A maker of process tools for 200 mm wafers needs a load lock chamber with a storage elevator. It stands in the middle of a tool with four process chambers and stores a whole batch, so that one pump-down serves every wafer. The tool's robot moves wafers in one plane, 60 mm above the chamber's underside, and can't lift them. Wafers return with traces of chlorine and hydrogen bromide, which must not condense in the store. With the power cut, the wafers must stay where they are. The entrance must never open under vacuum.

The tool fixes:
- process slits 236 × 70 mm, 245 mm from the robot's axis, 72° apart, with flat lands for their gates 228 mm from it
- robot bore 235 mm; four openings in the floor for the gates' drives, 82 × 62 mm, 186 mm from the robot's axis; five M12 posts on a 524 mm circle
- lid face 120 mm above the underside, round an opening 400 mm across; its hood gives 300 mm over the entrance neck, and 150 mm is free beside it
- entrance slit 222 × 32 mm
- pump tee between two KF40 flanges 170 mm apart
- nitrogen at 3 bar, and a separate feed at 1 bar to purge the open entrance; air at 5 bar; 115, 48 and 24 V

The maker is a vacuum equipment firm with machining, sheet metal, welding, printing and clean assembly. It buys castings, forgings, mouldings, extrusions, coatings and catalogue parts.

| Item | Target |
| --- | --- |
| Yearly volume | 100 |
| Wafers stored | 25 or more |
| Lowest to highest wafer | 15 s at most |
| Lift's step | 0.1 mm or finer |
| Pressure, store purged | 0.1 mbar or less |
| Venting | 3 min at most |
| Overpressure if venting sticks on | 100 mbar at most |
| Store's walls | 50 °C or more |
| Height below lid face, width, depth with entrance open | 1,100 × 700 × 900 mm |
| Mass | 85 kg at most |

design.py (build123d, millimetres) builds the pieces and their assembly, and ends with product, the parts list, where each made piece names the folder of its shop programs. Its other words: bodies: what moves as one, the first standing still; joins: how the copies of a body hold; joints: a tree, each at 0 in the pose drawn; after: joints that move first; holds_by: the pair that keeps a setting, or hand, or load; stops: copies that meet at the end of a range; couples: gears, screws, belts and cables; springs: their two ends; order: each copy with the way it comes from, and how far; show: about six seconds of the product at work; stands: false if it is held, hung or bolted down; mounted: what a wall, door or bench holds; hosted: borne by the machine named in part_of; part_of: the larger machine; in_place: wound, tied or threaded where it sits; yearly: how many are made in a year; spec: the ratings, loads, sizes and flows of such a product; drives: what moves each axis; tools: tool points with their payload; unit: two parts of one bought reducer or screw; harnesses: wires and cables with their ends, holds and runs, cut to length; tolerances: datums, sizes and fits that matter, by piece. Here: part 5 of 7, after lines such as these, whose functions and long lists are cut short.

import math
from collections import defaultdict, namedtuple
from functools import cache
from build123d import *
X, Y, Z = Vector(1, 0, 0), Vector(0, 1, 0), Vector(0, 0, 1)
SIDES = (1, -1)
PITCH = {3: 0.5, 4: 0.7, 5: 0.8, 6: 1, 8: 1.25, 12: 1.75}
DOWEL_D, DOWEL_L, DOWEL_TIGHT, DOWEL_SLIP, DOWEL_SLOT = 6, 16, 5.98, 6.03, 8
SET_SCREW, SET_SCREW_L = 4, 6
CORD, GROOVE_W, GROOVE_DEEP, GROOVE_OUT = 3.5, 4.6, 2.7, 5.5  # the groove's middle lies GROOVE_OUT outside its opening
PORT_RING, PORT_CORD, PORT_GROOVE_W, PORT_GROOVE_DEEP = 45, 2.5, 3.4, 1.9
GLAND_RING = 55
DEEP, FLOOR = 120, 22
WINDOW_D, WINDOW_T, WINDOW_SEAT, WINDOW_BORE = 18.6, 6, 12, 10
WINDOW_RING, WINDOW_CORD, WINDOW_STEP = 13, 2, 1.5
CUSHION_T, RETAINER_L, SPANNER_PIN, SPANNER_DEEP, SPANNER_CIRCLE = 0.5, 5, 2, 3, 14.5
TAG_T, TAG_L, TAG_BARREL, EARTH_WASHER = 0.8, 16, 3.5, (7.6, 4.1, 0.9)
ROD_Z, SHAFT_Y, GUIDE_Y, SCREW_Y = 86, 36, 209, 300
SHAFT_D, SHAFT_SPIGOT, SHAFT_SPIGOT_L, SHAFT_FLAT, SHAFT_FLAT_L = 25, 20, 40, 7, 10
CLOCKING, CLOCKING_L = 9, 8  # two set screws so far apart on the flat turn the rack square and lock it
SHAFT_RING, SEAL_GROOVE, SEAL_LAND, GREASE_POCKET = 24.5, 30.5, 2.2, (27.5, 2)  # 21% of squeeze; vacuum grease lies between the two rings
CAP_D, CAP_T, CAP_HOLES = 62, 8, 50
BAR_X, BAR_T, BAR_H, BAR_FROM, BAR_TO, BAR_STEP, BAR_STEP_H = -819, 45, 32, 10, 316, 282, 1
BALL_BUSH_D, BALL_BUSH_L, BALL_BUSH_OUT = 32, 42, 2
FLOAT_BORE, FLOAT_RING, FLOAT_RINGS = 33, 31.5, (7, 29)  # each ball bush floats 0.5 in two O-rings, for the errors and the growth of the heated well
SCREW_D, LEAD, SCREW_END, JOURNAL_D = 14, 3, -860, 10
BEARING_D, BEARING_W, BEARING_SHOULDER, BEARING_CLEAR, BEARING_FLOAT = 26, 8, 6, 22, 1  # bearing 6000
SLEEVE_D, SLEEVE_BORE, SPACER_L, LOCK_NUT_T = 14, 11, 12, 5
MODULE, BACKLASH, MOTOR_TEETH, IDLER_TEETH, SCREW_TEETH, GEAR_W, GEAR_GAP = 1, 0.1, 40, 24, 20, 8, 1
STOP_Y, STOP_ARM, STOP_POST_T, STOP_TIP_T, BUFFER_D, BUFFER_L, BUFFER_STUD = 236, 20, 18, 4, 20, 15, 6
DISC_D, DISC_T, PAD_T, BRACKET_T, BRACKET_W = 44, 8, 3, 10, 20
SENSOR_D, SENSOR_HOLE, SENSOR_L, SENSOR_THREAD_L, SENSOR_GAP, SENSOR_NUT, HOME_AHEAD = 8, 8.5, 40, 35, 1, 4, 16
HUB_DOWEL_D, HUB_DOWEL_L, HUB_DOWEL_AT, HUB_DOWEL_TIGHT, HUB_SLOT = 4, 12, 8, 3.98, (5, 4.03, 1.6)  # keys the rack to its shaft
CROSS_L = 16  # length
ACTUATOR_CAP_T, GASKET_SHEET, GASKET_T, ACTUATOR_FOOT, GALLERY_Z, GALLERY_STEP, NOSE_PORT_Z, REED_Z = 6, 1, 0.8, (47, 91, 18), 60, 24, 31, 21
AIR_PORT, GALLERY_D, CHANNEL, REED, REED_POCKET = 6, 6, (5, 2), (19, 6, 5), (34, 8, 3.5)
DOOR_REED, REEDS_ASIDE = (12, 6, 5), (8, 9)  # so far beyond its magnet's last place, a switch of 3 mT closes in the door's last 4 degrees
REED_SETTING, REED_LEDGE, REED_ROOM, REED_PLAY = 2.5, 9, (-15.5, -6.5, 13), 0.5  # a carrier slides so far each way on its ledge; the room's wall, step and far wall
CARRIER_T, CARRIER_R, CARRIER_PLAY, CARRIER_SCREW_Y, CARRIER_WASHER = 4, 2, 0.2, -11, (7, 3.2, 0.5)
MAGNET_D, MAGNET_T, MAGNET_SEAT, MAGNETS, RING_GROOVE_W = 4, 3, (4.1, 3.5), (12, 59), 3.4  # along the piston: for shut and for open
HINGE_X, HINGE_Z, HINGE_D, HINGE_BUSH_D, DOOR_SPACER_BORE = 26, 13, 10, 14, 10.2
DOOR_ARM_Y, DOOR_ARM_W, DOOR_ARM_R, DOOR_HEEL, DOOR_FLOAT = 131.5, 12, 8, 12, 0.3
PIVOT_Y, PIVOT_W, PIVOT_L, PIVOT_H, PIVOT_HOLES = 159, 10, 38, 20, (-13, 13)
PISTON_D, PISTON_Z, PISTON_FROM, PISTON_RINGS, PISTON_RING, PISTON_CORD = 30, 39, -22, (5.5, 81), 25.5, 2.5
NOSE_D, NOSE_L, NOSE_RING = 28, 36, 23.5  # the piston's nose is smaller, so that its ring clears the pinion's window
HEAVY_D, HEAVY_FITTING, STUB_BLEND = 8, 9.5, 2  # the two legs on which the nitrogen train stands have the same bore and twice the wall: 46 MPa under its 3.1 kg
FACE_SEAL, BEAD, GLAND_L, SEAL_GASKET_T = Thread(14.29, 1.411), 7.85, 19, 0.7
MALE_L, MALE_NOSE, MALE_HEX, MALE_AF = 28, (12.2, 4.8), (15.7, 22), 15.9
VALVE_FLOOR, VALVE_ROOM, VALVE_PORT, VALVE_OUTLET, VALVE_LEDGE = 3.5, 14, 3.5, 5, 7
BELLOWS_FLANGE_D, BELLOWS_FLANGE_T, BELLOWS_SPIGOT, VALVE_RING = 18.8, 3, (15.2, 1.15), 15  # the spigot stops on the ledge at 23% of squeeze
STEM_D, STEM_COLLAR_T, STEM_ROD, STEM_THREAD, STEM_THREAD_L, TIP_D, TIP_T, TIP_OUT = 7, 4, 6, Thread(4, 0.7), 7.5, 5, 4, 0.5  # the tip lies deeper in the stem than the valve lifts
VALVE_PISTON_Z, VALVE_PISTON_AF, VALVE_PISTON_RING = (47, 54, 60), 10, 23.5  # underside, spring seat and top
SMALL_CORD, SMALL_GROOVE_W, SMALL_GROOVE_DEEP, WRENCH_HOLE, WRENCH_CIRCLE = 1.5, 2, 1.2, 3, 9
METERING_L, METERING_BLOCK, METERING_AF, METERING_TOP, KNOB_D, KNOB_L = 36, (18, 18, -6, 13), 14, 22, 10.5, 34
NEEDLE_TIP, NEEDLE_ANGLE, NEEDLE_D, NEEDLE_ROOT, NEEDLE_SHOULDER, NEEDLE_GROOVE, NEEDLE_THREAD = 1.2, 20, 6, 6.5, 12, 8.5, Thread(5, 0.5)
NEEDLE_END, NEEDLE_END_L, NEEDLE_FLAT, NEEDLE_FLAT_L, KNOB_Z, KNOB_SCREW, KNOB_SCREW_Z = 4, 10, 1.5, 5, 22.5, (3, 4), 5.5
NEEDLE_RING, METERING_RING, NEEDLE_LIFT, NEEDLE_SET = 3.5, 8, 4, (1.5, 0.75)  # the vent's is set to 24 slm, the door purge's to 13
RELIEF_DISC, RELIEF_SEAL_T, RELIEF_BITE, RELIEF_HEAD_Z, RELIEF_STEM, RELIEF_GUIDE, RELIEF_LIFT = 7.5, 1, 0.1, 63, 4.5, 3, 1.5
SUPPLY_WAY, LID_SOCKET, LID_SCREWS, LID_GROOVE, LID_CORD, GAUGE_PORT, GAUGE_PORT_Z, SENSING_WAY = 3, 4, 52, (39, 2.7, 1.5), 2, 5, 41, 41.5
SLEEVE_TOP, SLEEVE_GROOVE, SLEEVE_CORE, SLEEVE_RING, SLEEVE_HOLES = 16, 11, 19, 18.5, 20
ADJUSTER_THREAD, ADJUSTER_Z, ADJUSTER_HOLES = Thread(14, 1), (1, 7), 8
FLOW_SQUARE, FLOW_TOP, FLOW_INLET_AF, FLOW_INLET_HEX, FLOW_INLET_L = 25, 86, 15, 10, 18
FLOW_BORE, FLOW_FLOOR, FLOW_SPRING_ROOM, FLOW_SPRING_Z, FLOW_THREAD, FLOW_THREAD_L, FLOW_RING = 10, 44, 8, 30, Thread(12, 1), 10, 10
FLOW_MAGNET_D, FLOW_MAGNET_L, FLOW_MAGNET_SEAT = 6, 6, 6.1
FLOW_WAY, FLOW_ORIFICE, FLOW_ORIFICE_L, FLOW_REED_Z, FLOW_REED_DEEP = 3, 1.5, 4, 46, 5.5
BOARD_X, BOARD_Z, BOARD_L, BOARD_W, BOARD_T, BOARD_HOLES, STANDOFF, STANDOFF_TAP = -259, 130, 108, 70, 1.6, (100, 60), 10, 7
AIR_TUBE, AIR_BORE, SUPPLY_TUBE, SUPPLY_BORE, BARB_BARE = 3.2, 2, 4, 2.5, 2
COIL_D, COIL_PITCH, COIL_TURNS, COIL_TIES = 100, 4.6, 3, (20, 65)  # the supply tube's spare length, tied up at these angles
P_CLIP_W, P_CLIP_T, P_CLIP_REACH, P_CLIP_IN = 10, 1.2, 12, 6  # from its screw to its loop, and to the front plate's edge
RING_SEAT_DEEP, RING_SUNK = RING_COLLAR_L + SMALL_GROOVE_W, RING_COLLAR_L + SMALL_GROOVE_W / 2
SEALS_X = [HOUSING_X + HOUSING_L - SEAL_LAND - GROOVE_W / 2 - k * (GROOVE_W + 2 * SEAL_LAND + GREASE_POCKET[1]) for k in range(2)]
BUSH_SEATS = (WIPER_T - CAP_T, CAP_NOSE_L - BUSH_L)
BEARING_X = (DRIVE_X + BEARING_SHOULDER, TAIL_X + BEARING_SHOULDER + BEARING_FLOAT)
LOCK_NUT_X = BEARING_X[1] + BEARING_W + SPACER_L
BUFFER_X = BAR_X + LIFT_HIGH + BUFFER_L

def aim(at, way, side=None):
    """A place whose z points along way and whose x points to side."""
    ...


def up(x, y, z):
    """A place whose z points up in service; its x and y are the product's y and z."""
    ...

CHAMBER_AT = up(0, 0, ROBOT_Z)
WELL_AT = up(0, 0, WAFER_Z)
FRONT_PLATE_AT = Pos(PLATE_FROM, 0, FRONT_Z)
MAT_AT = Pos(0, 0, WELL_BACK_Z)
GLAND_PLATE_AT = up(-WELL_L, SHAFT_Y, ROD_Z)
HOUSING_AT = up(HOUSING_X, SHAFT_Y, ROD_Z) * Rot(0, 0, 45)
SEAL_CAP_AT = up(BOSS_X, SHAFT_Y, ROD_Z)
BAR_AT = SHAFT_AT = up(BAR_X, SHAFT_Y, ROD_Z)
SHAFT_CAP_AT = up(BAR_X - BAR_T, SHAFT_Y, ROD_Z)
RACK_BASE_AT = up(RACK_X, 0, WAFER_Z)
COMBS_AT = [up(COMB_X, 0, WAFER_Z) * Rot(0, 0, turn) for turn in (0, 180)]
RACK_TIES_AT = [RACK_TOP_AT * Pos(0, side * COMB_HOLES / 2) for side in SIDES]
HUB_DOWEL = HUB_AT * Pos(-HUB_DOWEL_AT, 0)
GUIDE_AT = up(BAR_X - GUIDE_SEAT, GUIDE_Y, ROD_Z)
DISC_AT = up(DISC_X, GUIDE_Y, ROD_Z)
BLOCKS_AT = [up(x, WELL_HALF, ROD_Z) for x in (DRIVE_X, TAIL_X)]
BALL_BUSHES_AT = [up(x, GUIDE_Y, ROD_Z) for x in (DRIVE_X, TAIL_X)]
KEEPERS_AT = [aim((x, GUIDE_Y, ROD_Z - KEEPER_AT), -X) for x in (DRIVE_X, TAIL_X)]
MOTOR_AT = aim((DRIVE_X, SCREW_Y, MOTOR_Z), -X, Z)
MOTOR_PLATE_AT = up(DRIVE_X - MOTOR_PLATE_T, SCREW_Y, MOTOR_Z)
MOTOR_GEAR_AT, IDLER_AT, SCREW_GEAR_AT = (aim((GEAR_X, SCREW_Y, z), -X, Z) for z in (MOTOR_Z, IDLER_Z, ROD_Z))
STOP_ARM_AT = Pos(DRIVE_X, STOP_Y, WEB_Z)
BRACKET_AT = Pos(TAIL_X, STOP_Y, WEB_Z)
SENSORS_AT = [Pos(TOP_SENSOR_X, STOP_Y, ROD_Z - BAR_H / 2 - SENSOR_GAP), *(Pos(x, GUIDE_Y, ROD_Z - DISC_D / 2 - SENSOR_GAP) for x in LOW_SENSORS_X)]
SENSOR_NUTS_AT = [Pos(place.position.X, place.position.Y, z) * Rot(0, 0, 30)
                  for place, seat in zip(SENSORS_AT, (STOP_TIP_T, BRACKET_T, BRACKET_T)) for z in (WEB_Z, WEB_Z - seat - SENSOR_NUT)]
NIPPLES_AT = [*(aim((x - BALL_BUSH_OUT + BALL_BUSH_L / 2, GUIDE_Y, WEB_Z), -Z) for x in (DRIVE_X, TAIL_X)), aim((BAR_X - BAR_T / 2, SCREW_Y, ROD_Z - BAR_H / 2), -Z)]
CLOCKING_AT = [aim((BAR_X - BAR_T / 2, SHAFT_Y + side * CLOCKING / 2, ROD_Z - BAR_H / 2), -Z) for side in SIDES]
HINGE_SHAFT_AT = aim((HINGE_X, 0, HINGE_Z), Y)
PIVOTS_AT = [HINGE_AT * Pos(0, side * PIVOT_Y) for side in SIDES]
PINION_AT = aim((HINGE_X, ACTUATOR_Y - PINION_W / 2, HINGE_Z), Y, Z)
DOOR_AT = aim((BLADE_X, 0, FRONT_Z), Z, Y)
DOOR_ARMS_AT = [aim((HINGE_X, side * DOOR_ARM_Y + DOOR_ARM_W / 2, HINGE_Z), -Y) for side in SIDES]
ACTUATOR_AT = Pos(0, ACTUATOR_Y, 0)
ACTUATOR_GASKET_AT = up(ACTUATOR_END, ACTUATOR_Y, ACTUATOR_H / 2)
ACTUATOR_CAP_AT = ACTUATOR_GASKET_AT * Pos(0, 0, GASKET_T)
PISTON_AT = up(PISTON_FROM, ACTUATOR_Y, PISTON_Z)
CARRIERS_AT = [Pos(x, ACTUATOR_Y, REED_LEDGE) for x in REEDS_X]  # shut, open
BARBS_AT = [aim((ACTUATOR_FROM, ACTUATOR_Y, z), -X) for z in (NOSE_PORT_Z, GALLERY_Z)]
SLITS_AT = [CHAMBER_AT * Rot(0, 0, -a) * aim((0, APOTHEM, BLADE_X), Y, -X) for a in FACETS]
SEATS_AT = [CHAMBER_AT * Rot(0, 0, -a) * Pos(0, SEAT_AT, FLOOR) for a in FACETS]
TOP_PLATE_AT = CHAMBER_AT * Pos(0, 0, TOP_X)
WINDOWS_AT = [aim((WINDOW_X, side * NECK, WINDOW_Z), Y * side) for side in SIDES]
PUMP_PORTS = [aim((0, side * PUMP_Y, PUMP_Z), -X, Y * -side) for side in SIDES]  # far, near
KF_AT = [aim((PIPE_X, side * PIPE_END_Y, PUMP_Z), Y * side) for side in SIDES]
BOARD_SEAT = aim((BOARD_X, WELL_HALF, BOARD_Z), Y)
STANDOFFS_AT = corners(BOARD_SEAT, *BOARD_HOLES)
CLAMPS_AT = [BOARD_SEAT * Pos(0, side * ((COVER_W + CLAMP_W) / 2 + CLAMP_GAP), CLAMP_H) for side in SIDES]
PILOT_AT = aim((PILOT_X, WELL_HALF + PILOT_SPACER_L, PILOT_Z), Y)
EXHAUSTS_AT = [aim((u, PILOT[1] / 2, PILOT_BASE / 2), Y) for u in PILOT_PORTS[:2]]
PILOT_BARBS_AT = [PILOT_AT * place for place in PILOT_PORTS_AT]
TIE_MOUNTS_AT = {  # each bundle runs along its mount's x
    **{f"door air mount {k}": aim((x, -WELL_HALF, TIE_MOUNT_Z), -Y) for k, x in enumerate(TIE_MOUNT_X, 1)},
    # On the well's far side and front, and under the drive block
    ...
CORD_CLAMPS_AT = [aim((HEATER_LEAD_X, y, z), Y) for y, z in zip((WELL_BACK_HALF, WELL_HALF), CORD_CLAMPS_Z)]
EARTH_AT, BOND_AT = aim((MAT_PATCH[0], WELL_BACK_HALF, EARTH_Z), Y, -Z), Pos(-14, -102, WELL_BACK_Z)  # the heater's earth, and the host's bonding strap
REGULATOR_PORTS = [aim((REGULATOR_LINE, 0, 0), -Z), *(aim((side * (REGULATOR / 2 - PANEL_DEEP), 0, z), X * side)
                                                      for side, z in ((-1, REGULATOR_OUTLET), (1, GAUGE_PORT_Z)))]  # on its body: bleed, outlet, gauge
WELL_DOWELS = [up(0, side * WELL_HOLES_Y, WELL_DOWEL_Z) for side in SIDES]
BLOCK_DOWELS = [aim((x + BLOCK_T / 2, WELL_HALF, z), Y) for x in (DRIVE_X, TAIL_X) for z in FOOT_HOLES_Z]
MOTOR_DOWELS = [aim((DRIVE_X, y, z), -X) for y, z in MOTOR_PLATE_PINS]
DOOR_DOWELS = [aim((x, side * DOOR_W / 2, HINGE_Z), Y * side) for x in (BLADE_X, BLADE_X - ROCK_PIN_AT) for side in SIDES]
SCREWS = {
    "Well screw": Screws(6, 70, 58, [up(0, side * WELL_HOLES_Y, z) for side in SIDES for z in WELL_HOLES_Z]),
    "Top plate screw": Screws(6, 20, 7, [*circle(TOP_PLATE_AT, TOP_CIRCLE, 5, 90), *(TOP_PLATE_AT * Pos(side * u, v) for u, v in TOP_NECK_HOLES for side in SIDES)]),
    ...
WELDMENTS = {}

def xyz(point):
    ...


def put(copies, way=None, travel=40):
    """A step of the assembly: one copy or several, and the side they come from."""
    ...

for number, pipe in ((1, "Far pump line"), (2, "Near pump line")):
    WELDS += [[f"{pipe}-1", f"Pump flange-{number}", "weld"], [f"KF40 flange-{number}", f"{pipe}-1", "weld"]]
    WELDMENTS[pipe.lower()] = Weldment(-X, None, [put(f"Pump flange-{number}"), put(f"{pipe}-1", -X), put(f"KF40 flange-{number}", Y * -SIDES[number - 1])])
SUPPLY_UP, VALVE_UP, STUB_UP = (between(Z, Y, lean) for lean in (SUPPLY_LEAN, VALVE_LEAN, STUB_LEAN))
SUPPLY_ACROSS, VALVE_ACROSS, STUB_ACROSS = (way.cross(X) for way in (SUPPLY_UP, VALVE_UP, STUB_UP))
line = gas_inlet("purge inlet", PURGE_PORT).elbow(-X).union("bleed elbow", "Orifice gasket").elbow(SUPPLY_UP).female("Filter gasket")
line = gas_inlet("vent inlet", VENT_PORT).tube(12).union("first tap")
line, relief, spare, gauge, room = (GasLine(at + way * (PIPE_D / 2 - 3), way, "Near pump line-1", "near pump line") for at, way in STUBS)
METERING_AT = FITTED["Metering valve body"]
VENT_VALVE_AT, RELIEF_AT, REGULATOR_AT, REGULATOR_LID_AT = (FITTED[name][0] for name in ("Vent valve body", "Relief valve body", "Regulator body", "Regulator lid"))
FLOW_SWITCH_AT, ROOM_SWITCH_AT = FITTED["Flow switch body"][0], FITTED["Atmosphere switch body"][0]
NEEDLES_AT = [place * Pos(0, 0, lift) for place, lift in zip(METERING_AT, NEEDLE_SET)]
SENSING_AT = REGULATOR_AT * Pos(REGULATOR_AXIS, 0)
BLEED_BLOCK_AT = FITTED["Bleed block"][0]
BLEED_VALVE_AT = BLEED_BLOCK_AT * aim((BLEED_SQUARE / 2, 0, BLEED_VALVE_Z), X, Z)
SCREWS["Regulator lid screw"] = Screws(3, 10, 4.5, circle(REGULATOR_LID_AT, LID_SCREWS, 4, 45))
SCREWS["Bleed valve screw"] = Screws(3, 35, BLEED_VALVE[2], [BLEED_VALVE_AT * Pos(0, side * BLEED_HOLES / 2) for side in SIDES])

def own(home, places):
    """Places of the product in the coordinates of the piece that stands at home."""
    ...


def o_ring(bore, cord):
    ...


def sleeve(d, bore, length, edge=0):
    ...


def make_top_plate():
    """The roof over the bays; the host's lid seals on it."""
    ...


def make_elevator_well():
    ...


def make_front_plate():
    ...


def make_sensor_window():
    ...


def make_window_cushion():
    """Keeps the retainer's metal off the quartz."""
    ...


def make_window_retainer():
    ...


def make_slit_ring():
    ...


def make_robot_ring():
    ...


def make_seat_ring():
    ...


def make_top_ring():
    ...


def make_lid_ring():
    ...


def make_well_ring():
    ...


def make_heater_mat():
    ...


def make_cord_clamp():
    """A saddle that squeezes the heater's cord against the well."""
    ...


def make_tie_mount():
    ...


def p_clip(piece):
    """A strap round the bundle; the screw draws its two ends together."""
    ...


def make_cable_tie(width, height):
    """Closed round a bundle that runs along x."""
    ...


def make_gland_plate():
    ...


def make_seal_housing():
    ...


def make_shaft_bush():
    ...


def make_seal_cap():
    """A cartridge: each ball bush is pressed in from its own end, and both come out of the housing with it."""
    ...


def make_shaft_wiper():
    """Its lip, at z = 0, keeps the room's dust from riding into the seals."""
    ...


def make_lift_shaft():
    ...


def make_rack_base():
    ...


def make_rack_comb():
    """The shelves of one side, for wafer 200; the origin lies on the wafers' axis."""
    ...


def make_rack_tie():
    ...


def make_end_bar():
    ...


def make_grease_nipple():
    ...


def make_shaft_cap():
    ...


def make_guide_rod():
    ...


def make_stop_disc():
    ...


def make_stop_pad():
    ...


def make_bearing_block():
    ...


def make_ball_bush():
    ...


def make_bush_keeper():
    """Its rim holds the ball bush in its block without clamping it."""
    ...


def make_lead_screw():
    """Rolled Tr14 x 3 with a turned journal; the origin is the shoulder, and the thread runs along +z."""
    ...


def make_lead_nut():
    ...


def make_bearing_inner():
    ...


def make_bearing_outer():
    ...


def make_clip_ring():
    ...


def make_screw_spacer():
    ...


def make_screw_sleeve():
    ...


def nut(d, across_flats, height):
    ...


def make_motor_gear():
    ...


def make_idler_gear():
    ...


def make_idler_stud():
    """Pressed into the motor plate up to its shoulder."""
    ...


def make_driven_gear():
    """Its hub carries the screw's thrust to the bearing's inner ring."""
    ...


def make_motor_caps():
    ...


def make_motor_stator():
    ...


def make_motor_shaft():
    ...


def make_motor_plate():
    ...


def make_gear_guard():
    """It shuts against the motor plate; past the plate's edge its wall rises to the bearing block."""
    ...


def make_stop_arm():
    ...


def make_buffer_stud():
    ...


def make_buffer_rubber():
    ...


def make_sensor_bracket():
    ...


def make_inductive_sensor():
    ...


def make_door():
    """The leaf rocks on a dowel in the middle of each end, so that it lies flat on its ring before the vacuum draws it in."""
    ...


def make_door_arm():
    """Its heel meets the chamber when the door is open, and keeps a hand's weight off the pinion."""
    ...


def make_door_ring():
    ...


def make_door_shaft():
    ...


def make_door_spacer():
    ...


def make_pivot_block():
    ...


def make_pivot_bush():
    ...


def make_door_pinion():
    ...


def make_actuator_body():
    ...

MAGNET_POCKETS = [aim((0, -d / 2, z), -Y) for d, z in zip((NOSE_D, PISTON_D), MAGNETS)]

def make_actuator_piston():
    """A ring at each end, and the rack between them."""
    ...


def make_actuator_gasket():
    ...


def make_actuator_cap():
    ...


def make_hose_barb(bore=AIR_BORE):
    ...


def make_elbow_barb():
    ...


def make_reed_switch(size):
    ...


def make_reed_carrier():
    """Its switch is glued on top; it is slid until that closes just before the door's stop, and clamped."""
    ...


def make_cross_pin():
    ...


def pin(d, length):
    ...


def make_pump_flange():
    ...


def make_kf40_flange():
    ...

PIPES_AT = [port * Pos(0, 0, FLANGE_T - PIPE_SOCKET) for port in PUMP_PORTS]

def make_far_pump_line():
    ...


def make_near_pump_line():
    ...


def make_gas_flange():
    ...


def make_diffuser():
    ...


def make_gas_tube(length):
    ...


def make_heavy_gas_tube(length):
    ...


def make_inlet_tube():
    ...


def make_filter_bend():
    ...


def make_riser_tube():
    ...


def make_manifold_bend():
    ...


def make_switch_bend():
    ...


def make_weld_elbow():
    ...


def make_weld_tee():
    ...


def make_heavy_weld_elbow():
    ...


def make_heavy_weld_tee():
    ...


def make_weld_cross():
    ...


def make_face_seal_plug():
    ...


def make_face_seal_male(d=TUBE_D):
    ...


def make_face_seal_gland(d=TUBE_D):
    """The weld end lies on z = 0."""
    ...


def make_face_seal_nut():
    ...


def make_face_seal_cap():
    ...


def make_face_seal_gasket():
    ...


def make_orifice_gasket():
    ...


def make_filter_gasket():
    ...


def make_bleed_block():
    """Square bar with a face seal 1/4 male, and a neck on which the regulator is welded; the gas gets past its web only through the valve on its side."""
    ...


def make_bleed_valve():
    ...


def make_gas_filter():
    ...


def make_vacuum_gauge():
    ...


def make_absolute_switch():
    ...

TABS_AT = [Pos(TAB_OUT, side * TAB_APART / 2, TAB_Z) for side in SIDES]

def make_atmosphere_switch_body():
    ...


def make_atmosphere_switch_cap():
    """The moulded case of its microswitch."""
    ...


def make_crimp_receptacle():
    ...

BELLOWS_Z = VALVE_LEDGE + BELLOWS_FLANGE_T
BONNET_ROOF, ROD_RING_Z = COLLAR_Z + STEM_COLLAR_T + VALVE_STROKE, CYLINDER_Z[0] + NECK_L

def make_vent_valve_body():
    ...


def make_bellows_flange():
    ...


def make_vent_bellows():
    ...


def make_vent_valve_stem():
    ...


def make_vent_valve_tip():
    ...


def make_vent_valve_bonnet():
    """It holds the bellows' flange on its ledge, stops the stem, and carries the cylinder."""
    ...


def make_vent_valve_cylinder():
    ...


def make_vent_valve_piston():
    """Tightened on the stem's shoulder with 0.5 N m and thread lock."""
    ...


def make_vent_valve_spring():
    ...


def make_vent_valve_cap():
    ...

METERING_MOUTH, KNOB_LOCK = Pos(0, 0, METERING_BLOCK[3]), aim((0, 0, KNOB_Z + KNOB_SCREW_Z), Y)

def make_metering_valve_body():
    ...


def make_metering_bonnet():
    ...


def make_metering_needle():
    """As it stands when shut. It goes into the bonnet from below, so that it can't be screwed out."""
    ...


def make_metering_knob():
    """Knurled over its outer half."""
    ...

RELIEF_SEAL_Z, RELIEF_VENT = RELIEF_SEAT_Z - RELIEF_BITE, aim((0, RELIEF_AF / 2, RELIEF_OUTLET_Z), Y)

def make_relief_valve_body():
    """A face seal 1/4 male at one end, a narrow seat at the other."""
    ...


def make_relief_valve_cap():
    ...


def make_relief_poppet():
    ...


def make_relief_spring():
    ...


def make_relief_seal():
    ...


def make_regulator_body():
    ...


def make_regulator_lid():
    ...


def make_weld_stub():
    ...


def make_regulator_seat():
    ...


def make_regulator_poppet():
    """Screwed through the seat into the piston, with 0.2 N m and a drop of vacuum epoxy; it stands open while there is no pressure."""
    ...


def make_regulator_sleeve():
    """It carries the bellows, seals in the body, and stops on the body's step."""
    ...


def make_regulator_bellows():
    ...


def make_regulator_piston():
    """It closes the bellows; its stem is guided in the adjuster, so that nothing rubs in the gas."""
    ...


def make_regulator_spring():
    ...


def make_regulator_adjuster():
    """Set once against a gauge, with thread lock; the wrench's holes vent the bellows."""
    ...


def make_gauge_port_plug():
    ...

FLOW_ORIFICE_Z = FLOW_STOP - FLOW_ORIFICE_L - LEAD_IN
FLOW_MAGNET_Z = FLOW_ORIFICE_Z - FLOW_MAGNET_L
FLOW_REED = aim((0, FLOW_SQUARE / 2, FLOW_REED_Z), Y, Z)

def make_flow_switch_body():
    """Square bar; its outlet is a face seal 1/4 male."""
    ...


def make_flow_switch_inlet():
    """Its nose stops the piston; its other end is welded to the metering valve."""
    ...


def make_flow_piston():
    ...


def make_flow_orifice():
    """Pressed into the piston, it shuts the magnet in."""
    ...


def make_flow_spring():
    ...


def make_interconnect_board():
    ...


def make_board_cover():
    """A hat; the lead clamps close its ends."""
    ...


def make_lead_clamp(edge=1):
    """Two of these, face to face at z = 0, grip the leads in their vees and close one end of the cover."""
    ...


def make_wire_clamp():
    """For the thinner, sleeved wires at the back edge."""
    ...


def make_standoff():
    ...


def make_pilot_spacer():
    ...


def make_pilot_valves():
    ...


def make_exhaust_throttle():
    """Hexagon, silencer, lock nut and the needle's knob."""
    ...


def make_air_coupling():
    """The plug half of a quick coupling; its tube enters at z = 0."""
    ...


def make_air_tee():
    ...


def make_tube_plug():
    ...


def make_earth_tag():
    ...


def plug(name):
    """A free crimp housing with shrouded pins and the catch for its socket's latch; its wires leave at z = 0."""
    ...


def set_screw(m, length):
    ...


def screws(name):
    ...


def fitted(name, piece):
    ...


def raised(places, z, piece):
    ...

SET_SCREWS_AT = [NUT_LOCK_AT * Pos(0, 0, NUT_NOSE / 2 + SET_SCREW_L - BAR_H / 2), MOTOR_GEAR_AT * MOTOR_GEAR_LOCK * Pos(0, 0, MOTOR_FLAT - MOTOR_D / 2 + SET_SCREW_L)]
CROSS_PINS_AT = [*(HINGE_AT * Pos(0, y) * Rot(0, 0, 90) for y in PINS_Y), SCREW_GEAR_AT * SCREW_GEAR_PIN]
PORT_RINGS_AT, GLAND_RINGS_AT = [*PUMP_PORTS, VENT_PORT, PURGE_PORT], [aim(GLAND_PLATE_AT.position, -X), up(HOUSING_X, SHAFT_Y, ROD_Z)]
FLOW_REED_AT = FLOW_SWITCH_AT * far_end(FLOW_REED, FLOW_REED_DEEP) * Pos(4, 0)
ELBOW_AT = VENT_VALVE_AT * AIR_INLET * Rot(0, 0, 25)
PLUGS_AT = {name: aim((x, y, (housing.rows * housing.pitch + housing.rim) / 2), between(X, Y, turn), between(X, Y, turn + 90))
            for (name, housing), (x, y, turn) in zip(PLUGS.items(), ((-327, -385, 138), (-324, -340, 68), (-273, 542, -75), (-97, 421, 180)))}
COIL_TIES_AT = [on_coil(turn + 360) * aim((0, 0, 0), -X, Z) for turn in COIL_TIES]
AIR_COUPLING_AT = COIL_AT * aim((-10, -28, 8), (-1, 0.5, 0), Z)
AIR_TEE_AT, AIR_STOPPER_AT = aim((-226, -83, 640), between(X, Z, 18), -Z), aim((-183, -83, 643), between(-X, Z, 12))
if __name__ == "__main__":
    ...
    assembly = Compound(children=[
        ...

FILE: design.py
        *raised(SLITS_AT, 0, make_slit_ring()),  # Slit O-ring
        *raised(SEATS_AT, 0, make_seat_ring()),  # Valve seat O-ring
        TOP_PLATE_AT * make_top_ring(),  # Top plate O-ring-1
        TOP_PLATE_AT * make_top_plate(),  # Top plate-1
        *screws("Top plate screw"),  # Top plate screw
        CHAMBER_AT * Pos(0, 0, DEEP) * make_lid_ring(),  # Lid O-ring-1
        CHAMBER_AT * Pos(0, 0, FLOOR + CORD / 2 - GROOVE_DEEP) * make_robot_ring(),  # Robot O-ring-1
        *raised(WINDOWS_AT, WINDOW_CORD / 2 - WINDOW_SEAT - WINDOW_STEP, o_ring(WINDOW_RING, WINDOW_CORD)),  # Window O-ring
        *raised(WINDOWS_AT, -WINDOW_SEAT, make_sensor_window()),  # Sensor window
        *raised(WINDOWS_AT, WINDOW_T - WINDOW_SEAT, make_window_cushion()),  # Window cushion
        *raised(WINDOWS_AT, WINDOW_T + CUSHION_T - WINDOW_SEAT, make_window_retainer()),  # Window retainer
        WELL_AT * make_elevator_well(),  # Elevator well-1
        WELL_AT * make_well_ring(),  # Well O-ring-1
        *raised(WELL_DOWELS + BLOCK_DOWELS + MOTOR_DOWELS + DOOR_DOWELS, -DOWEL_L / 2, pin(DOWEL_D, DOWEL_L)),  # Dowel
        *screws("Well screw"),  # Well screw
        FRONT_PLATE_AT * make_front_plate(),  # Front plate-1
        *screws("Front plate screw"),  # Front plate screw
        MAT_AT * make_heater_mat(),  # Heater mat-1
        EARTH_AT * make_earth_tag(),  # Earth tag-1
        EARTH_AT * Pos(0, 0, TAG_T) * sleeve(*EARTH_WASHER),  # Earth washer-1
        *screws("Earth screw"),  # Earth screw
        *raised(CORD_CLAMPS_AT, 0, make_cord_clamp()),  # Cord clamp
        *screws("Cord clamp screw"),  # Cord clamp screw
        *raised(TIE_MOUNTS_AT.values(), 0, make_tie_mount()),  # Tie mount
        *fitted("Pair clip", p_clip("Pair clip")),  # Pair clip
        *fitted("Cable clip", p_clip("Cable clip")),  # Cable clip
        *fitted("Motor lead clip", p_clip("Motor lead clip")),  # Motor lead clip
        *raised(SCREWS["Clip screw"].places, 2 * P_CLIP_T, sleeve(*CARRIER_WASHER)),  # Clip washer
        *screws("Clip screw"),  # Clip screw

        *raised(PORT_RINGS_AT, PORT_GROOVE_DEEP - PORT_CORD / 2, o_ring(PORT_RING, PORT_CORD)),  # Port O-ring
        *raised(GLAND_RINGS_AT, PORT_GROOVE_DEEP - PORT_CORD / 2, o_ring(GLAND_RING, PORT_CORD)),  # Gland O-ring
        GLAND_PLATE_AT * make_gland_plate(),  # Gland plate-1
        *screws("Gland plate screw"),  # Gland plate screw
        HOUSING_AT * make_seal_housing(),  # Seal housing-1
        *screws("Housing screw"),  # Housing screw
        *[SEAL_CAP_AT * Pos(0, 0, z) * make_shaft_bush() for z in BUSH_SEATS],  # Shaft bush
        *[up(x, SHAFT_Y, ROD_Z) * o_ring(SHAFT_RING, CORD) for x in SEALS_X],  # Shaft O-ring
        SEAL_CAP_AT * make_seal_cap(),  # Seal cap-1
        SEAL_CAP_AT * Pos(0, 0, -CAP_T) * make_shaft_wiper(),  # Shaft wiper-1
        *screws("Seal cap screw"),  # Seal cap screw
        SHAFT_AT * make_lift_shaft(),  # Lift shaft-1
        HUB_DOWEL * Pos(0, 0, -HUB_DOWEL_L / 2) * pin(HUB_DOWEL_D, HUB_DOWEL_L),  # Vented hub dowel-1
        RACK_BASE_AT * make_rack_base(),  # Rack base-1
        *raised(COMBS_AT, 0, make_rack_comb()),  # Rack comb
        *raised(RACK_TIES_AT, 0, make_rack_tie()),  # Rack tie
        *screws("Vented hub screw"),  # Vented hub screw
        *screws("Vented comb screw"),  # Vented comb screw
        *screws("Vented tie screw"),  # Vented tie screw

        BAR_AT * make_end_bar(),  # End bar-1
        SHAFT_CAP_AT * make_shaft_cap(),  # Shaft cap-1
        *screws("Shaft screw"),  # Shaft screw
        *raised(CLOCKING_AT, SHAFT_FLAT + CLOCKING_L - BAR_H / 2, set_screw(SET_SCREW, CLOCKING_L)),  # Clocking screw
        *raised(SET_SCREWS_AT, 0, set_screw(SET_SCREW, SET_SCREW_L)),  # Set screw
        GUIDE_AT * make_guide_rod(),  # Guide rod-1
        *screws("Guide rod screw"),  # Guide rod screw
        DISC_AT * make_stop_disc(),  # Stop disc-1
        DISC_AT * Pos(0, 0, -PAD_T) * make_stop_pad(),  # Stop pad-1
        *screws("Stop disc screw"),  # Stop disc screw
        *raised(BLOCKS_AT, 0, make_bearing_block()),  # Bearing block
        *screws("Block screw"),  # Block screw
        *raised(BALL_BUSHES_AT, -BALL_BUSH_OUT, make_ball_bush()),  # Linear ball bush
        *[place * Pos(0, 0, depth) * o_ring(FLOAT_RING, PISTON_CORD) for place in BALL_BUSHES_AT for depth in FLOAT_RINGS],  # Bush O-ring
        *raised(KEEPERS_AT, 0, make_bush_keeper()),  # Bush keeper
        *screws("Keeper screw"),  # Keeper screw
        *raised(NIPPLES_AT, 0, make_grease_nipple()),  # Grease nipple
        SCREW_GEAR_AT * Pos(0, 0, GEAR_W) * make_lead_screw(),  # Lead screw-1
        up(BAR_X, SCREW_Y, ROD_Z) * make_lead_nut(),  # Lead nut-1
        *[up(x, SCREW_Y, ROD_Z) * make_bearing_inner() for x in BEARING_X],  # Bearing inner ring
        *[up(x, SCREW_Y, ROD_Z) * make_bearing_outer() for x in BEARING_X],  # Bearing outer ring
        up(BEARING_X[0] + BEARING_W, SCREW_Y, ROD_Z) * make_clip_ring(),  # Circlip-1

        up(LOCK_NUT_X - SPACER_L, SCREW_Y, ROD_Z) * make_screw_spacer(),  # Bearing spacer-1
        up(BEARING_X[0] + BEARING_W, SCREW_Y, ROD_Z) * make_screw_sleeve(),  # Bearing sleeve-1
        *[up(LOCK_NUT_X + k * LOCK_NUT_T, SCREW_Y, ROD_Z) * nut(JOURNAL_D, 16, LOCK_NUT_T) for k in range(2)],  # Lock nut
        SCREW_GEAR_AT * make_driven_gear(),  # Driven gear-1
        IDLER_AT * Rot(0, 0, 180 / IDLER_TEETH) * make_idler_gear(),  # Idler gear-1
        IDLER_AT * make_idler_stud(),  # Idler stud-1
        MOTOR_GEAR_AT * make_motor_gear(),  # Motor gear-1
        MOTOR_AT * make_motor_caps(),  # Stepper motor case-1
        MOTOR_AT * make_motor_stator(),  # Stepper motor stator-1
        MOTOR_AT * make_motor_shaft(),  # Stepper motor shaft-1
        MOTOR_PLATE_AT * make_motor_plate(),  # Motor plate-1
        *screws("Motor screw"),  # Motor screw
        *screws("Motor plate screw"),  # Motor plate screw
        MOTOR_PLATE_AT * make_gear_guard(),  # Gear guard-1
        *screws("Gear guard screw"),  # Gear guard screw
        STOP_ARM_AT * make_stop_arm(),  # Stop arm-1
        *screws("Stop arm screw"),  # Stop arm screw
        aim((BUFFER_X, STOP_Y, ROD_Z), -X) * make_buffer_stud(),  # Buffer stud-1
        aim((BUFFER_X, STOP_Y, ROD_Z), -X) * make_buffer_rubber(),  # Buffer rubber-1
        BRACKET_AT * make_sensor_bracket(),  # Sensor bracket-1
        *screws("Bracket screw"),  # Bracket screw
        *raised(SENSORS_AT[:2], 0, make_inductive_sensor()),  # Limit sensor
        SENSORS_AT[2] * make_inductive_sensor(),  # Home sensor-1
        *raised(SENSOR_NUTS_AT, 0, nut(SENSOR_D, 13, SENSOR_NUT)),  # Sensor nut

        DOOR_AT * make_door(),  # Entrance door-1
        DOOR_AT * make_door_ring(),  # Door O-ring-1
        *raised(DOOR_ARMS_AT, 0, make_door_arm()),  # Door arm
        HINGE_SHAFT_AT * make_door_shaft(),  # Door shaft-1
        *[aim((HINGE_X, side * (DOOR_ARM_Y + DOOR_ARM_W / 2), HINGE_Z), Y * side) * make_door_spacer() for side in SIDES],  # Door spacer
        *raised(CROSS_PINS_AT, CROSS_L / 2, make_cross_pin()),  # Cross pin
        *raised(PIVOTS_AT, 0, make_pivot_block()),  # Pivot block
        *[place * aim((0, -PIVOT_W / 2, 0), Y) * make_pivot_bush() for place in PIVOTS_AT],  # Pivot bush
        *screws("Pivot screw"),  # Pivot screw
        PINION_AT * make_door_pinion(),  # Door pinion-1
        ACTUATOR_AT * make_actuator_body(),  # Actuator body-1
        *screws("Actuator screw"),  # Actuator screw
        PISTON_AT * make_actuator_piston(),  # Actuator piston-1
        PISTON_AT * Pos(0, 0, PISTON_RINGS[0]) * o_ring(NOSE_RING, PISTON_CORD),  # Piston nose O-ring-1
        PISTON_AT * Pos(0, 0, PISTON_RINGS[1]) * o_ring(PISTON_RING, PISTON_CORD),  # Piston O-ring-1
        *raised([PISTON_AT * place for place in MAGNET_POCKETS], -MAGNET_SEAT[1], pin(MAGNET_D, MAGNET_T)),  # Piston magnet
        *raised(CARRIERS_AT, REED_Z - REED_LEDGE, make_reed_switch(DOOR_REED)),  # Door reed switch
        *raised(CARRIERS_AT, 0, make_reed_carrier()),  # Reed carrier
        *raised(SCREWS["Carrier screw"].places, CARRIER_T, sleeve(*CARRIER_WASHER)),  # Carrier washer
        *screws("Carrier screw"),  # Carrier screw
        ACTUATOR_GASKET_AT * make_actuator_gasket(),  # Actuator gasket-1
        ACTUATOR_CAP_AT * make_actuator_cap(),  # Actuator cap-1
        *screws("Actuator cap screw"),  # Actuator cap screw
        *raised(BARBS_AT + PILOT_BARBS_AT[:3], 0, make_hose_barb()),  # Hose barb

        *raised(PUMP_PORTS, 0, make_pump_flange()),  # Pump flange
        PIPES_AT[0] * make_far_pump_line(),  # Far pump line-1
        PIPES_AT[1] * make_near_pump_line(),  # Near pump line-1
        *raised(KF_AT, 0, make_kf40_flange()),  # KF40 flange
        *screws("Flange screw"),  # Flange screw
        *fitted("Gas flange", make_gas_flange()),  # Gas flange
        *fitted("Diffuser", make_diffuser()),  # Diffuser
        *fitted("Gas tube 12", make_gas_tube(12)),  # Gas tube 12
        *fitted("Gas tube 20", make_gas_tube(20)),  # Gas tube 20
        *fitted("Gas tube 30", make_gas_tube(30)),  # Gas tube 30
        *fitted("Gas tube 60", make_gas_tube(60)),  # Gas tube 60
        *fitted("Gas tube 70", make_gas_tube(70)),  # Gas tube 70
        *fitted("Gas tube 90", make_gas_tube(90)),  # Gas tube 90
        *fitted("Gas tube 110", make_gas_tube(110)),  # Gas tube 110
        *fitted("Gas tube 165", make_gas_tube(165)),  # Gas tube 165
        *fitted("Inlet tube", make_inlet_tube()),  # Inlet tube
        *fitted("Filter bend", make_filter_bend()),  # Filter bend
        *fitted("Riser tube", make_riser_tube()),  # Riser tube
        *fitted("Manifold bend", make_manifold_bend()),  # Manifold bend
        *fitted("Switch bend", make_switch_bend()),  # Switch bend
        *fitted("Weld elbow", make_weld_elbow()),  # Weld elbow
        *fitted("Weld tee", make_weld_tee()),  # Weld tee
        *fitted("Weld cross", make_weld_cross()),  # Weld cross
        *fitted("Face seal male", make_face_seal_male()),  # Face seal male
        *fitted("Nitrogen inlet", make_face_seal_male()),  # Nitrogen inlet
        *fitted("Face seal gland", make_face_seal_gland()),  # Face seal gland
        *fitted("Face seal nut", make_face_seal_nut()),  # Face seal nut
        *fitted("Heavy gas tube 12", make_heavy_gas_tube(12)),  # Heavy gas tube 12
        *fitted("Heavy weld elbow", make_heavy_weld_elbow()),  # Heavy weld elbow
        *fitted("Heavy weld tee", make_heavy_weld_tee()),  # Heavy weld tee
        *fitted("Heavy face seal male", make_face_seal_male(HEAVY_D)),  # Heavy face seal male
        *fitted("Heavy face seal gland", make_face_seal_gland(HEAVY_D)),  # Heavy face seal gland
        *fitted("Heavy face seal nut", make_face_seal_nut()),  # Heavy face seal nut
        *fitted("Face seal cap", make_face_seal_cap()),  # Face seal cap
        *fitted("Face seal plug", make_face_seal_plug()),  # Face seal plug
        *fitted("Face seal gasket", make_face_seal_gasket()),  # Face seal gasket
        *fitted("Orifice gasket", make_orifice_gasket()),  # Orifice gasket
        *fitted("Filter gasket", make_filter_gasket()),  # Filter gasket
        BLEED_BLOCK_AT * make_bleed_block(),  # Bleed block-1
        BLEED_VALVE_AT * make_bleed_valve(),  # Bleed valve-1
        *screws("Bleed valve screw"),  # Bleed valve screw
        *fitted("Gas filter", make_gas_filter()),  # Gas filter
        *fitted("Vacuum gauge", make_vacuum_gauge()),  # Vacuum gauge
        *fitted("Absolute switch", make_absolute_switch()),  # Absolute switch
        *fitted("Atmosphere switch body", make_atmosphere_switch_body()),  # Atmosphere switch body
        *fitted("Atmosphere switch cap", make_atmosphere_switch_cap()),  # Atmosphere switch cap
        *[ROOM_SWITCH_AT * place * make_crimp_receptacle() for place in TABS_AT],  # Crimp receptacle

        VENT_VALVE_AT * make_vent_valve_body(),  # Vent valve body-1
        VENT_VALVE_AT * Pos(0, 0, VALVE_LEDGE + BELLOWS_SPIGOT[1] / 2) * o_ring(VALVE_RING, SMALL_CORD),  # Vent valve O-ring-1
        VENT_VALVE_AT * Pos(0, 0, VALVE_LEDGE) * make_bellows_flange(),  # Bellows flange-1
        VENT_VALVE_AT * Pos(0, 0, BELLOWS_Z) * make_vent_bellows(),  # Vent bellows-1
        VENT_VALVE_AT * make_vent_valve_stem(),  # Vent valve stem-1
        VENT_VALVE_AT * Pos(0, 0, VALVE_FLOOR) * make_vent_valve_tip(),  # Vent valve tip-1
        VENT_VALVE_AT * make_vent_valve_bonnet(),  # Vent valve bonnet-1
        VENT_VALVE_AT * make_vent_valve_cylinder(),  # Vent valve cylinder-1
        VENT_VALVE_AT * Pos(0, 0, ROD_RING_Z + SMALL_GROOVE_W / 2) * o_ring(STEM_ROD, SMALL_CORD),  # Stem O-ring-1
        VENT_VALVE_AT * make_vent_valve_piston(),  # Vent valve piston-1
        VENT_VALVE_AT * Pos(0, 0, sum(VALVE_PISTON_Z[:2]) / 2) * o_ring(VALVE_PISTON_RING, PISTON_CORD),  # Vent piston O-ring-1
        VENT_VALVE_AT * Pos(0, 0, VALVE_PISTON_Z[1]) * make_vent_valve_spring(),  # Vent valve spring-1
        VENT_VALVE_AT * make_vent_valve_cap(),  # Vent valve cap-1
        ELBOW_AT * make_elbow_barb(),  # Elbow barb-1

        *raised(METERING_AT, 0, make_metering_valve_body()),  # Metering valve body
        *raised(METERING_AT, 0, make_metering_bonnet()),  # Metering bonnet
        *raised(METERING_AT, METERING_BLOCK[3] - RING_SUNK, o_ring(METERING_RING, SMALL_CORD)),  # Bonnet O-ring
        *raised(NEEDLES_AT, 0, make_metering_needle()),  # Metering needle
        *raised(NEEDLES_AT, NEEDLE_GROOVE + SMALL_GROOVE_W / 2, o_ring(NEEDLE_RING, SMALL_CORD)),  # Needle O-ring
        *raised(NEEDLES_AT, 0, make_metering_knob()),  # Metering knob
        *raised([place * KNOB_LOCK for place in NEEDLES_AT], NEEDLE_FLAT + KNOB_SCREW[1], set_screw(*KNOB_SCREW)),  # Knob set screw

        RELIEF_AT * make_relief_valve_body(),  # Relief valve body-1
        RELIEF_AT * Pos(0, 0, RELIEF_SEAL_Z) * make_relief_seal(),  # Relief seal-1
        RELIEF_AT * make_relief_poppet(),  # Relief poppet-1
        RELIEF_AT * Pos(0, 0, RELIEF_HEAD_Z) * make_relief_spring(),  # Relief spring-1
        RELIEF_AT * make_relief_valve_cap(),  # Relief valve cap-1

        REGULATOR_AT * make_regulator_body(),  # Regulator body-1
        *fitted("Weld stub", make_weld_stub()),  # Weld stub
        REGULATOR_AT * REGULATOR_PORTS[2] * make_gauge_port_plug(),  # Gauge port plug-1
        SENSING_AT * make_regulator_seat(),  # Regulator seat-1
        SENSING_AT * make_regulator_poppet(),  # Regulator poppet-1
        SENSING_AT * make_regulator_piston(),  # Regulator piston-1
        SENSING_AT * Pos(0, 0, SLEEVE_TOP) * make_regulator_bellows(),  # Regulator bellows-1
        SENSING_AT * make_regulator_sleeve(),  # Regulator sleeve-1
        SENSING_AT * Pos(0, 0, SLEEVE_GROOVE + RING_GROOVE_W / 2) * o_ring(SLEEVE_RING, PISTON_CORD),  # Regulator sleeve O-ring-1
        SENSING_AT * Pos(0, 0, ADJUSTER_Z[1]) * make_regulator_spring(),  # Regulator spring-1
        SENSING_AT * make_regulator_adjuster(),  # Regulator adjuster-1
        REGULATOR_LID_AT * make_regulator_lid(),  # Regulator lid-1
        REGULATOR_LID_AT * Pos(0, 0, LID_GROOVE[2] - LID_CORD / 2) * o_ring(LID_GROOVE[0], LID_CORD),  # Regulator lid O-ring-1
        *screws("Regulator lid screw"),  # Regulator lid screw

        FLOW_SWITCH_AT * make_flow_switch_body(),  # Flow switch body-1
        FLOW_SWITCH_AT * Pos(0, 0, FLOW_SPRING_Z) * make_flow_spring(),  # Flow spring-1
        FLOW_SWITCH_AT * make_flow_piston(),  # Flow piston-1
        FLOW_SWITCH_AT * Pos(0, 0, FLOW_MAGNET_Z) * sleeve(FLOW_MAGNET_D, FLOW_WAY, FLOW_MAGNET_L),  # Flow magnet-1
        FLOW_SWITCH_AT * Pos(0, 0, FLOW_ORIFICE_Z) * make_flow_orifice(),  # Flow orifice-1
        FLOW_SWITCH_AT * make_flow_switch_inlet(),  # Flow switch inlet-1
        FLOW_SWITCH_AT * Pos(0, 0, FLOW_TOP - RING_SUNK) * o_ring(FLOW_RING, SMALL_CORD),  # Flow switch O-ring-1
        FLOW_REED_AT * make_reed_switch(REED),  # Flow reed switch-1

        *raised(STANDOFFS_AT, 0, make_standoff()),  # Standoff
        BOARD_SEAT * Pos(0, 0, STANDOFF) * make_interconnect_board(),  # Interconnect board-1
        *screws("Board screw"),  # Board screw
        BOARD_SEAT * make_board_cover(),  # Board cover-1
        *screws("Cover screw"),  # Cover screw
        *[CLAMPS_AT[0] * Rot(turn, 0, 0) * make_lead_clamp() for turn in (0, 180)],  # Lead clamp
        *[CLAMPS_AT[1] * Rot(turn, 0, 0) * make_wire_clamp() for turn in (0, 180)],  # Wire clamp
        *screws("Clamp screw"),  # Clamp screw
        *raised(SCREWS["Pilot screw"].places, 0, make_pilot_spacer()),  # Pilot spacer
        PILOT_AT * make_pilot_valves(),  # Pilot valves-1
        *screws("Pilot screw"),  # Pilot screw
        *[PILOT_AT * place * make_exhaust_throttle() for place in EXHAUSTS_AT],  # Exhaust throttle
        PILOT_BARBS_AT[3] * make_hose_barb(SUPPLY_BORE),  # Supply barb-1
        *raised(COIL_TIES_AT, 0, make_cable_tie(COIL_TURNS * COIL_PITCH, SUPPLY_TUBE)),  # Coil tie
        AIR_COUPLING_AT * make_air_coupling(),  # Air plug-1
        AIR_TEE_AT * make_air_tee(),  # Air tee-1
        AIR_STOPPER_AT * make_tube_plug(),  # Tube plug-1
        PLUGS_AT["Control plug"] * plug("Control plug"),  # Control plug-1
        PLUGS_AT["Gauge plug"] * plug("Gauge plug"),  # Gauge plug-1
        PLUGS_AT["Motor plug"] * plug("Motor plug"),  # Motor plug-1
        PLUGS_AT["Heater plug"] * plug("Heater plug"),  # Heater plug-1
    ])


# ---------------------------------------------------------------- the product
def copies(piece, count, first=1):
    return [f"{piece}-{k}" for k in range(first, first + count)]


def all_of(*names):
    return [copy for name in names for copy in copies(name, len(SCREWS[name].places))]


def at(place, *point):
    return xyz((place * Pos(*point)).position if point else place.position)


def axis(place):
    return xyz(Plane(place).z_dir)


def made(material, finish, *names, **more):
    return {name: {"folder": name.lower().replace(" ", "_"), "material": material, "finish": finish, **more} for name in names}


def bought(name, material, finish, grams, *threads, **more):
    return {"bought": name, "material": material, "finish": finish, "grams": grams, **({"threads": list(threads)} if threads else {}), **more}


def standard(name):
    return {"bought": name, "material": STAINLESS, "finish": "stainless steel"}


def seal_ring(name):
    return {"bought": name, "material": "rubber FKM", "finish": BROWN}


def thread(male, d, z0, z1, pitch=None, place=Pos()):
    return {"male": male, "d": d, "pitch": pitch or PITCH[d], "from": at(place, 0, 0, z0), "to": at(place, 0, 0, z1)}


def male_thread(size, tip, end):
    return thread(True, size.d, tip, end, size.pitch)


def female_thread(size, mouth, end, place=Pos()):
    return thread(False, size.d, mouth, end, size.pitch, place)


def face_seal_thread(place=Pos()):
    return thread(True, FACE_SEAL.d, MALE_HEX[0], MALE_NOSE[1], FACE_SEAL.pitch, place)


def joined(how, pieces, to):
    return [[piece, to if isinstance(to, str) else to[k], how] for k, piece in enumerate(pieces)]


def located(home, depth, *places):
    """Bores that place another piece, each met at that depth from its mouth."""
    return {"features": [{"at": at(place, 0, 0, depth), "size": "H7", "position": 0.05} for place in own(home, places)]}


def screw_in(name):
    _, length, _, places = SCREWS[name]
    return put(all_of(name), axis(places[0]), length + 10)


def group(name, steps, way, travel=40):
    return [{"group": name, "steps": steps}, put("@" + name, way, travel)]


def spring(copy, body, place, fixed, moving):
    return {"copy": copy, "from": ["frame", at(place, 0, 0, fixed)], "to": [body, at(place, 0, 0, moving)]}


def make_up(*names, past=(), inside=(), **more):
    """Each weldment is welded aside and given what goes inside it, brought in past the others and screwed on over a new gasket."""
    order = []
    for name in names:
        way, gasket, welds = WELDMENTS[name]
        steps = [*welds, *inside]
        order += [put(gasket, way, 15)] if gasket else []
        order += [{"group": name, "steps": steps}] if len(steps) > 1 else []
        order += [{"put": ["@" + name] if len(steps) > 1 else steps[0]["put"], "path": [xyz(move) for move in (way * 15, *past)], **more}]
    return order


def bush_works(k):
    return [put(name, -X, 50) for name in (f"Bush O-ring-{2 * k}", f"Bush O-ring-{2 * k - 1}", f"Linear ball bush-{k}", f"Bush keeper-{k}", f"Keeper screw-{k}")]


def vent_valve_works():
    out = Plane(VENT_VALVE_AT).z_dir
    head = [put("Vent valve stem-1"), put("Vent bellows-1", -out), put("Bellows flange-1", -out), put("Vent valve tip-1", -out), put("Vent valve bonnet-1", out, 60),
            *group("valve cylinder", [put("Vent valve cylinder-1"), put("Stem O-ring-1", -out)], out),
            *group("valve piston", [put("Vent valve piston-1"), put("Vent piston O-ring-1", -out)], out)]
    return [*group("valve head", [*head, put("Vent valve O-ring-1", -out)], out), put("Vent valve spring-1", out), put("Vent valve cap-1", out), put("Elbow barb-1", axis(ELBOW_AT), 10)]


def metering_works(k):
    out = Plane(METERING_AT[k - 1]).z_dir
    return group(f"metering head {k}", [put(f"Metering needle-{k}"), put(f"Needle O-ring-{k}", -out), put(f"Metering bonnet-{k}", out), put(f"Bonnet O-ring-{k}", -out),
                                        put(f"Metering knob-{k}", out), put(f"Knob set screw-{k}", axis(METERING_AT[k - 1] * KNOB_LOCK))], out)


def relief_works():
    return group("relief head", [put("Relief poppet-1"), put("Relief seal-1", -STUB_UP), put("Relief spring-1", STUB_UP), put("Relief valve cap-1", STUB_UP)], STUB_UP)


def regulator_works():
    cartridge = [put("Regulator piston-1"), put("Regulator bellows-1", -SUPPLY_UP), put("Regulator sleeve-1", -SUPPLY_UP), put("Regulator sleeve O-ring-1", SUPPLY_UP)]
    return [put("Regulator seat-1", SUPPLY_UP), *group("regulator cartridge", cartridge, -SUPPLY_UP, 60), put("Regulator poppet-1", SUPPLY_UP), put("Regulator spring-1", -SUPPLY_UP),
            put("Regulator adjuster-1", -SUPPLY_UP, 15), put("Gauge port plug-1", SUPPLY_ACROSS), put("Bleed valve-1", SUPPLY_ACROSS), screw_in("Bleed valve screw")]


def flow_switch_works():
    piston = [put("Flow piston-1"), put("Flow magnet-1", VALVE_UP), put("Flow orifice-1", VALVE_UP)]
    return [put("Flow reed switch-1", axis(FLOW_SWITCH_AT * FLOW_REED)), put("Flow spring-1", VALVE_UP, 60), *group("flow piston", piston, VALVE_UP, 50)]


def bolt_on(name, port, **more):
    way = WELDMENTS[name].way
    return [put(f"Port O-ring-{port}", way), *make_up(name, **more), *[put(screw, way, 25) for screw in copies("Flange screw", 4, 4 * port - 3)]]


# ---------------------------------------------------------------- wiring and air tubes
# Supplies, all from the host, whose stop button cuts them:
#   115 V, 2.2 A, to be fused at 3.15 A in the host: heater plug, cord, thermostat, thermal fuse and mat; the cord's third core earths the well
#   48 V, 2.8 A a phase from the host's chopper: motor plug, sleeved leads, stepper
#   24 V, 0.5 A, to be fused at 1 A in the host: control plug, cable, board with its own fuse; from the board one lead each to the two limit sensors,
#     the home sensor, the door's two reed switches, the flow switch, both pressure switches, the bleed valve and the pilot valves.
#     The coil that opens the door lies in series with the atmosphere switch; without current the door's pilot stays as it is
#   Gauge bridge, 6 V 0.1 A, and the interlock contacts: gauge plug, two cables, board; a red cable goes on to the gauge
#   Air, 5 bar: white coil, tee, pilot valves; two yellow tubes to the door's actuator, a white one to the vent valve
# Every electric part stands on the frame, so no lead crosses a joint.
SUPPLY_A, COIL_A, SENSOR_A, SIGNAL_A, GAUGE_A, MOTOR_A, HEATER_A = 0.5, 0.042, 0.01, 0.01, 0.1, 2.8, 2.2
CORE_COLOURS = ("white", "brown", "green", "yellow", "grey", "pink", "blue", "red", "black", "violet", "grey-pink")  # DIN 47100

MOUNTS = dict(zip(TIE_MOUNTS_AT, copies("Tie mount", len(TIE_MOUNTS_AT))))
*WELL_MOUNTS, BLOCK_MOUNT = MOUNTS.values()


def wire_end(on, by, place, **more):
    """The wires leave along the place's z, in a row along its x."""
    return {"on": on, "by": by, "at": at(place), "out": axis(place), "row": xyz(Plane(place).x_dir), **more}


def drawn_end(copy, by, place):
    return wire_end(copy, by, place, drawn=copy)


def on_barb(copy, root, **more):
    return wire_end(copy, "fitting", root * Pos(0, 0, BARB_BARE), **more)
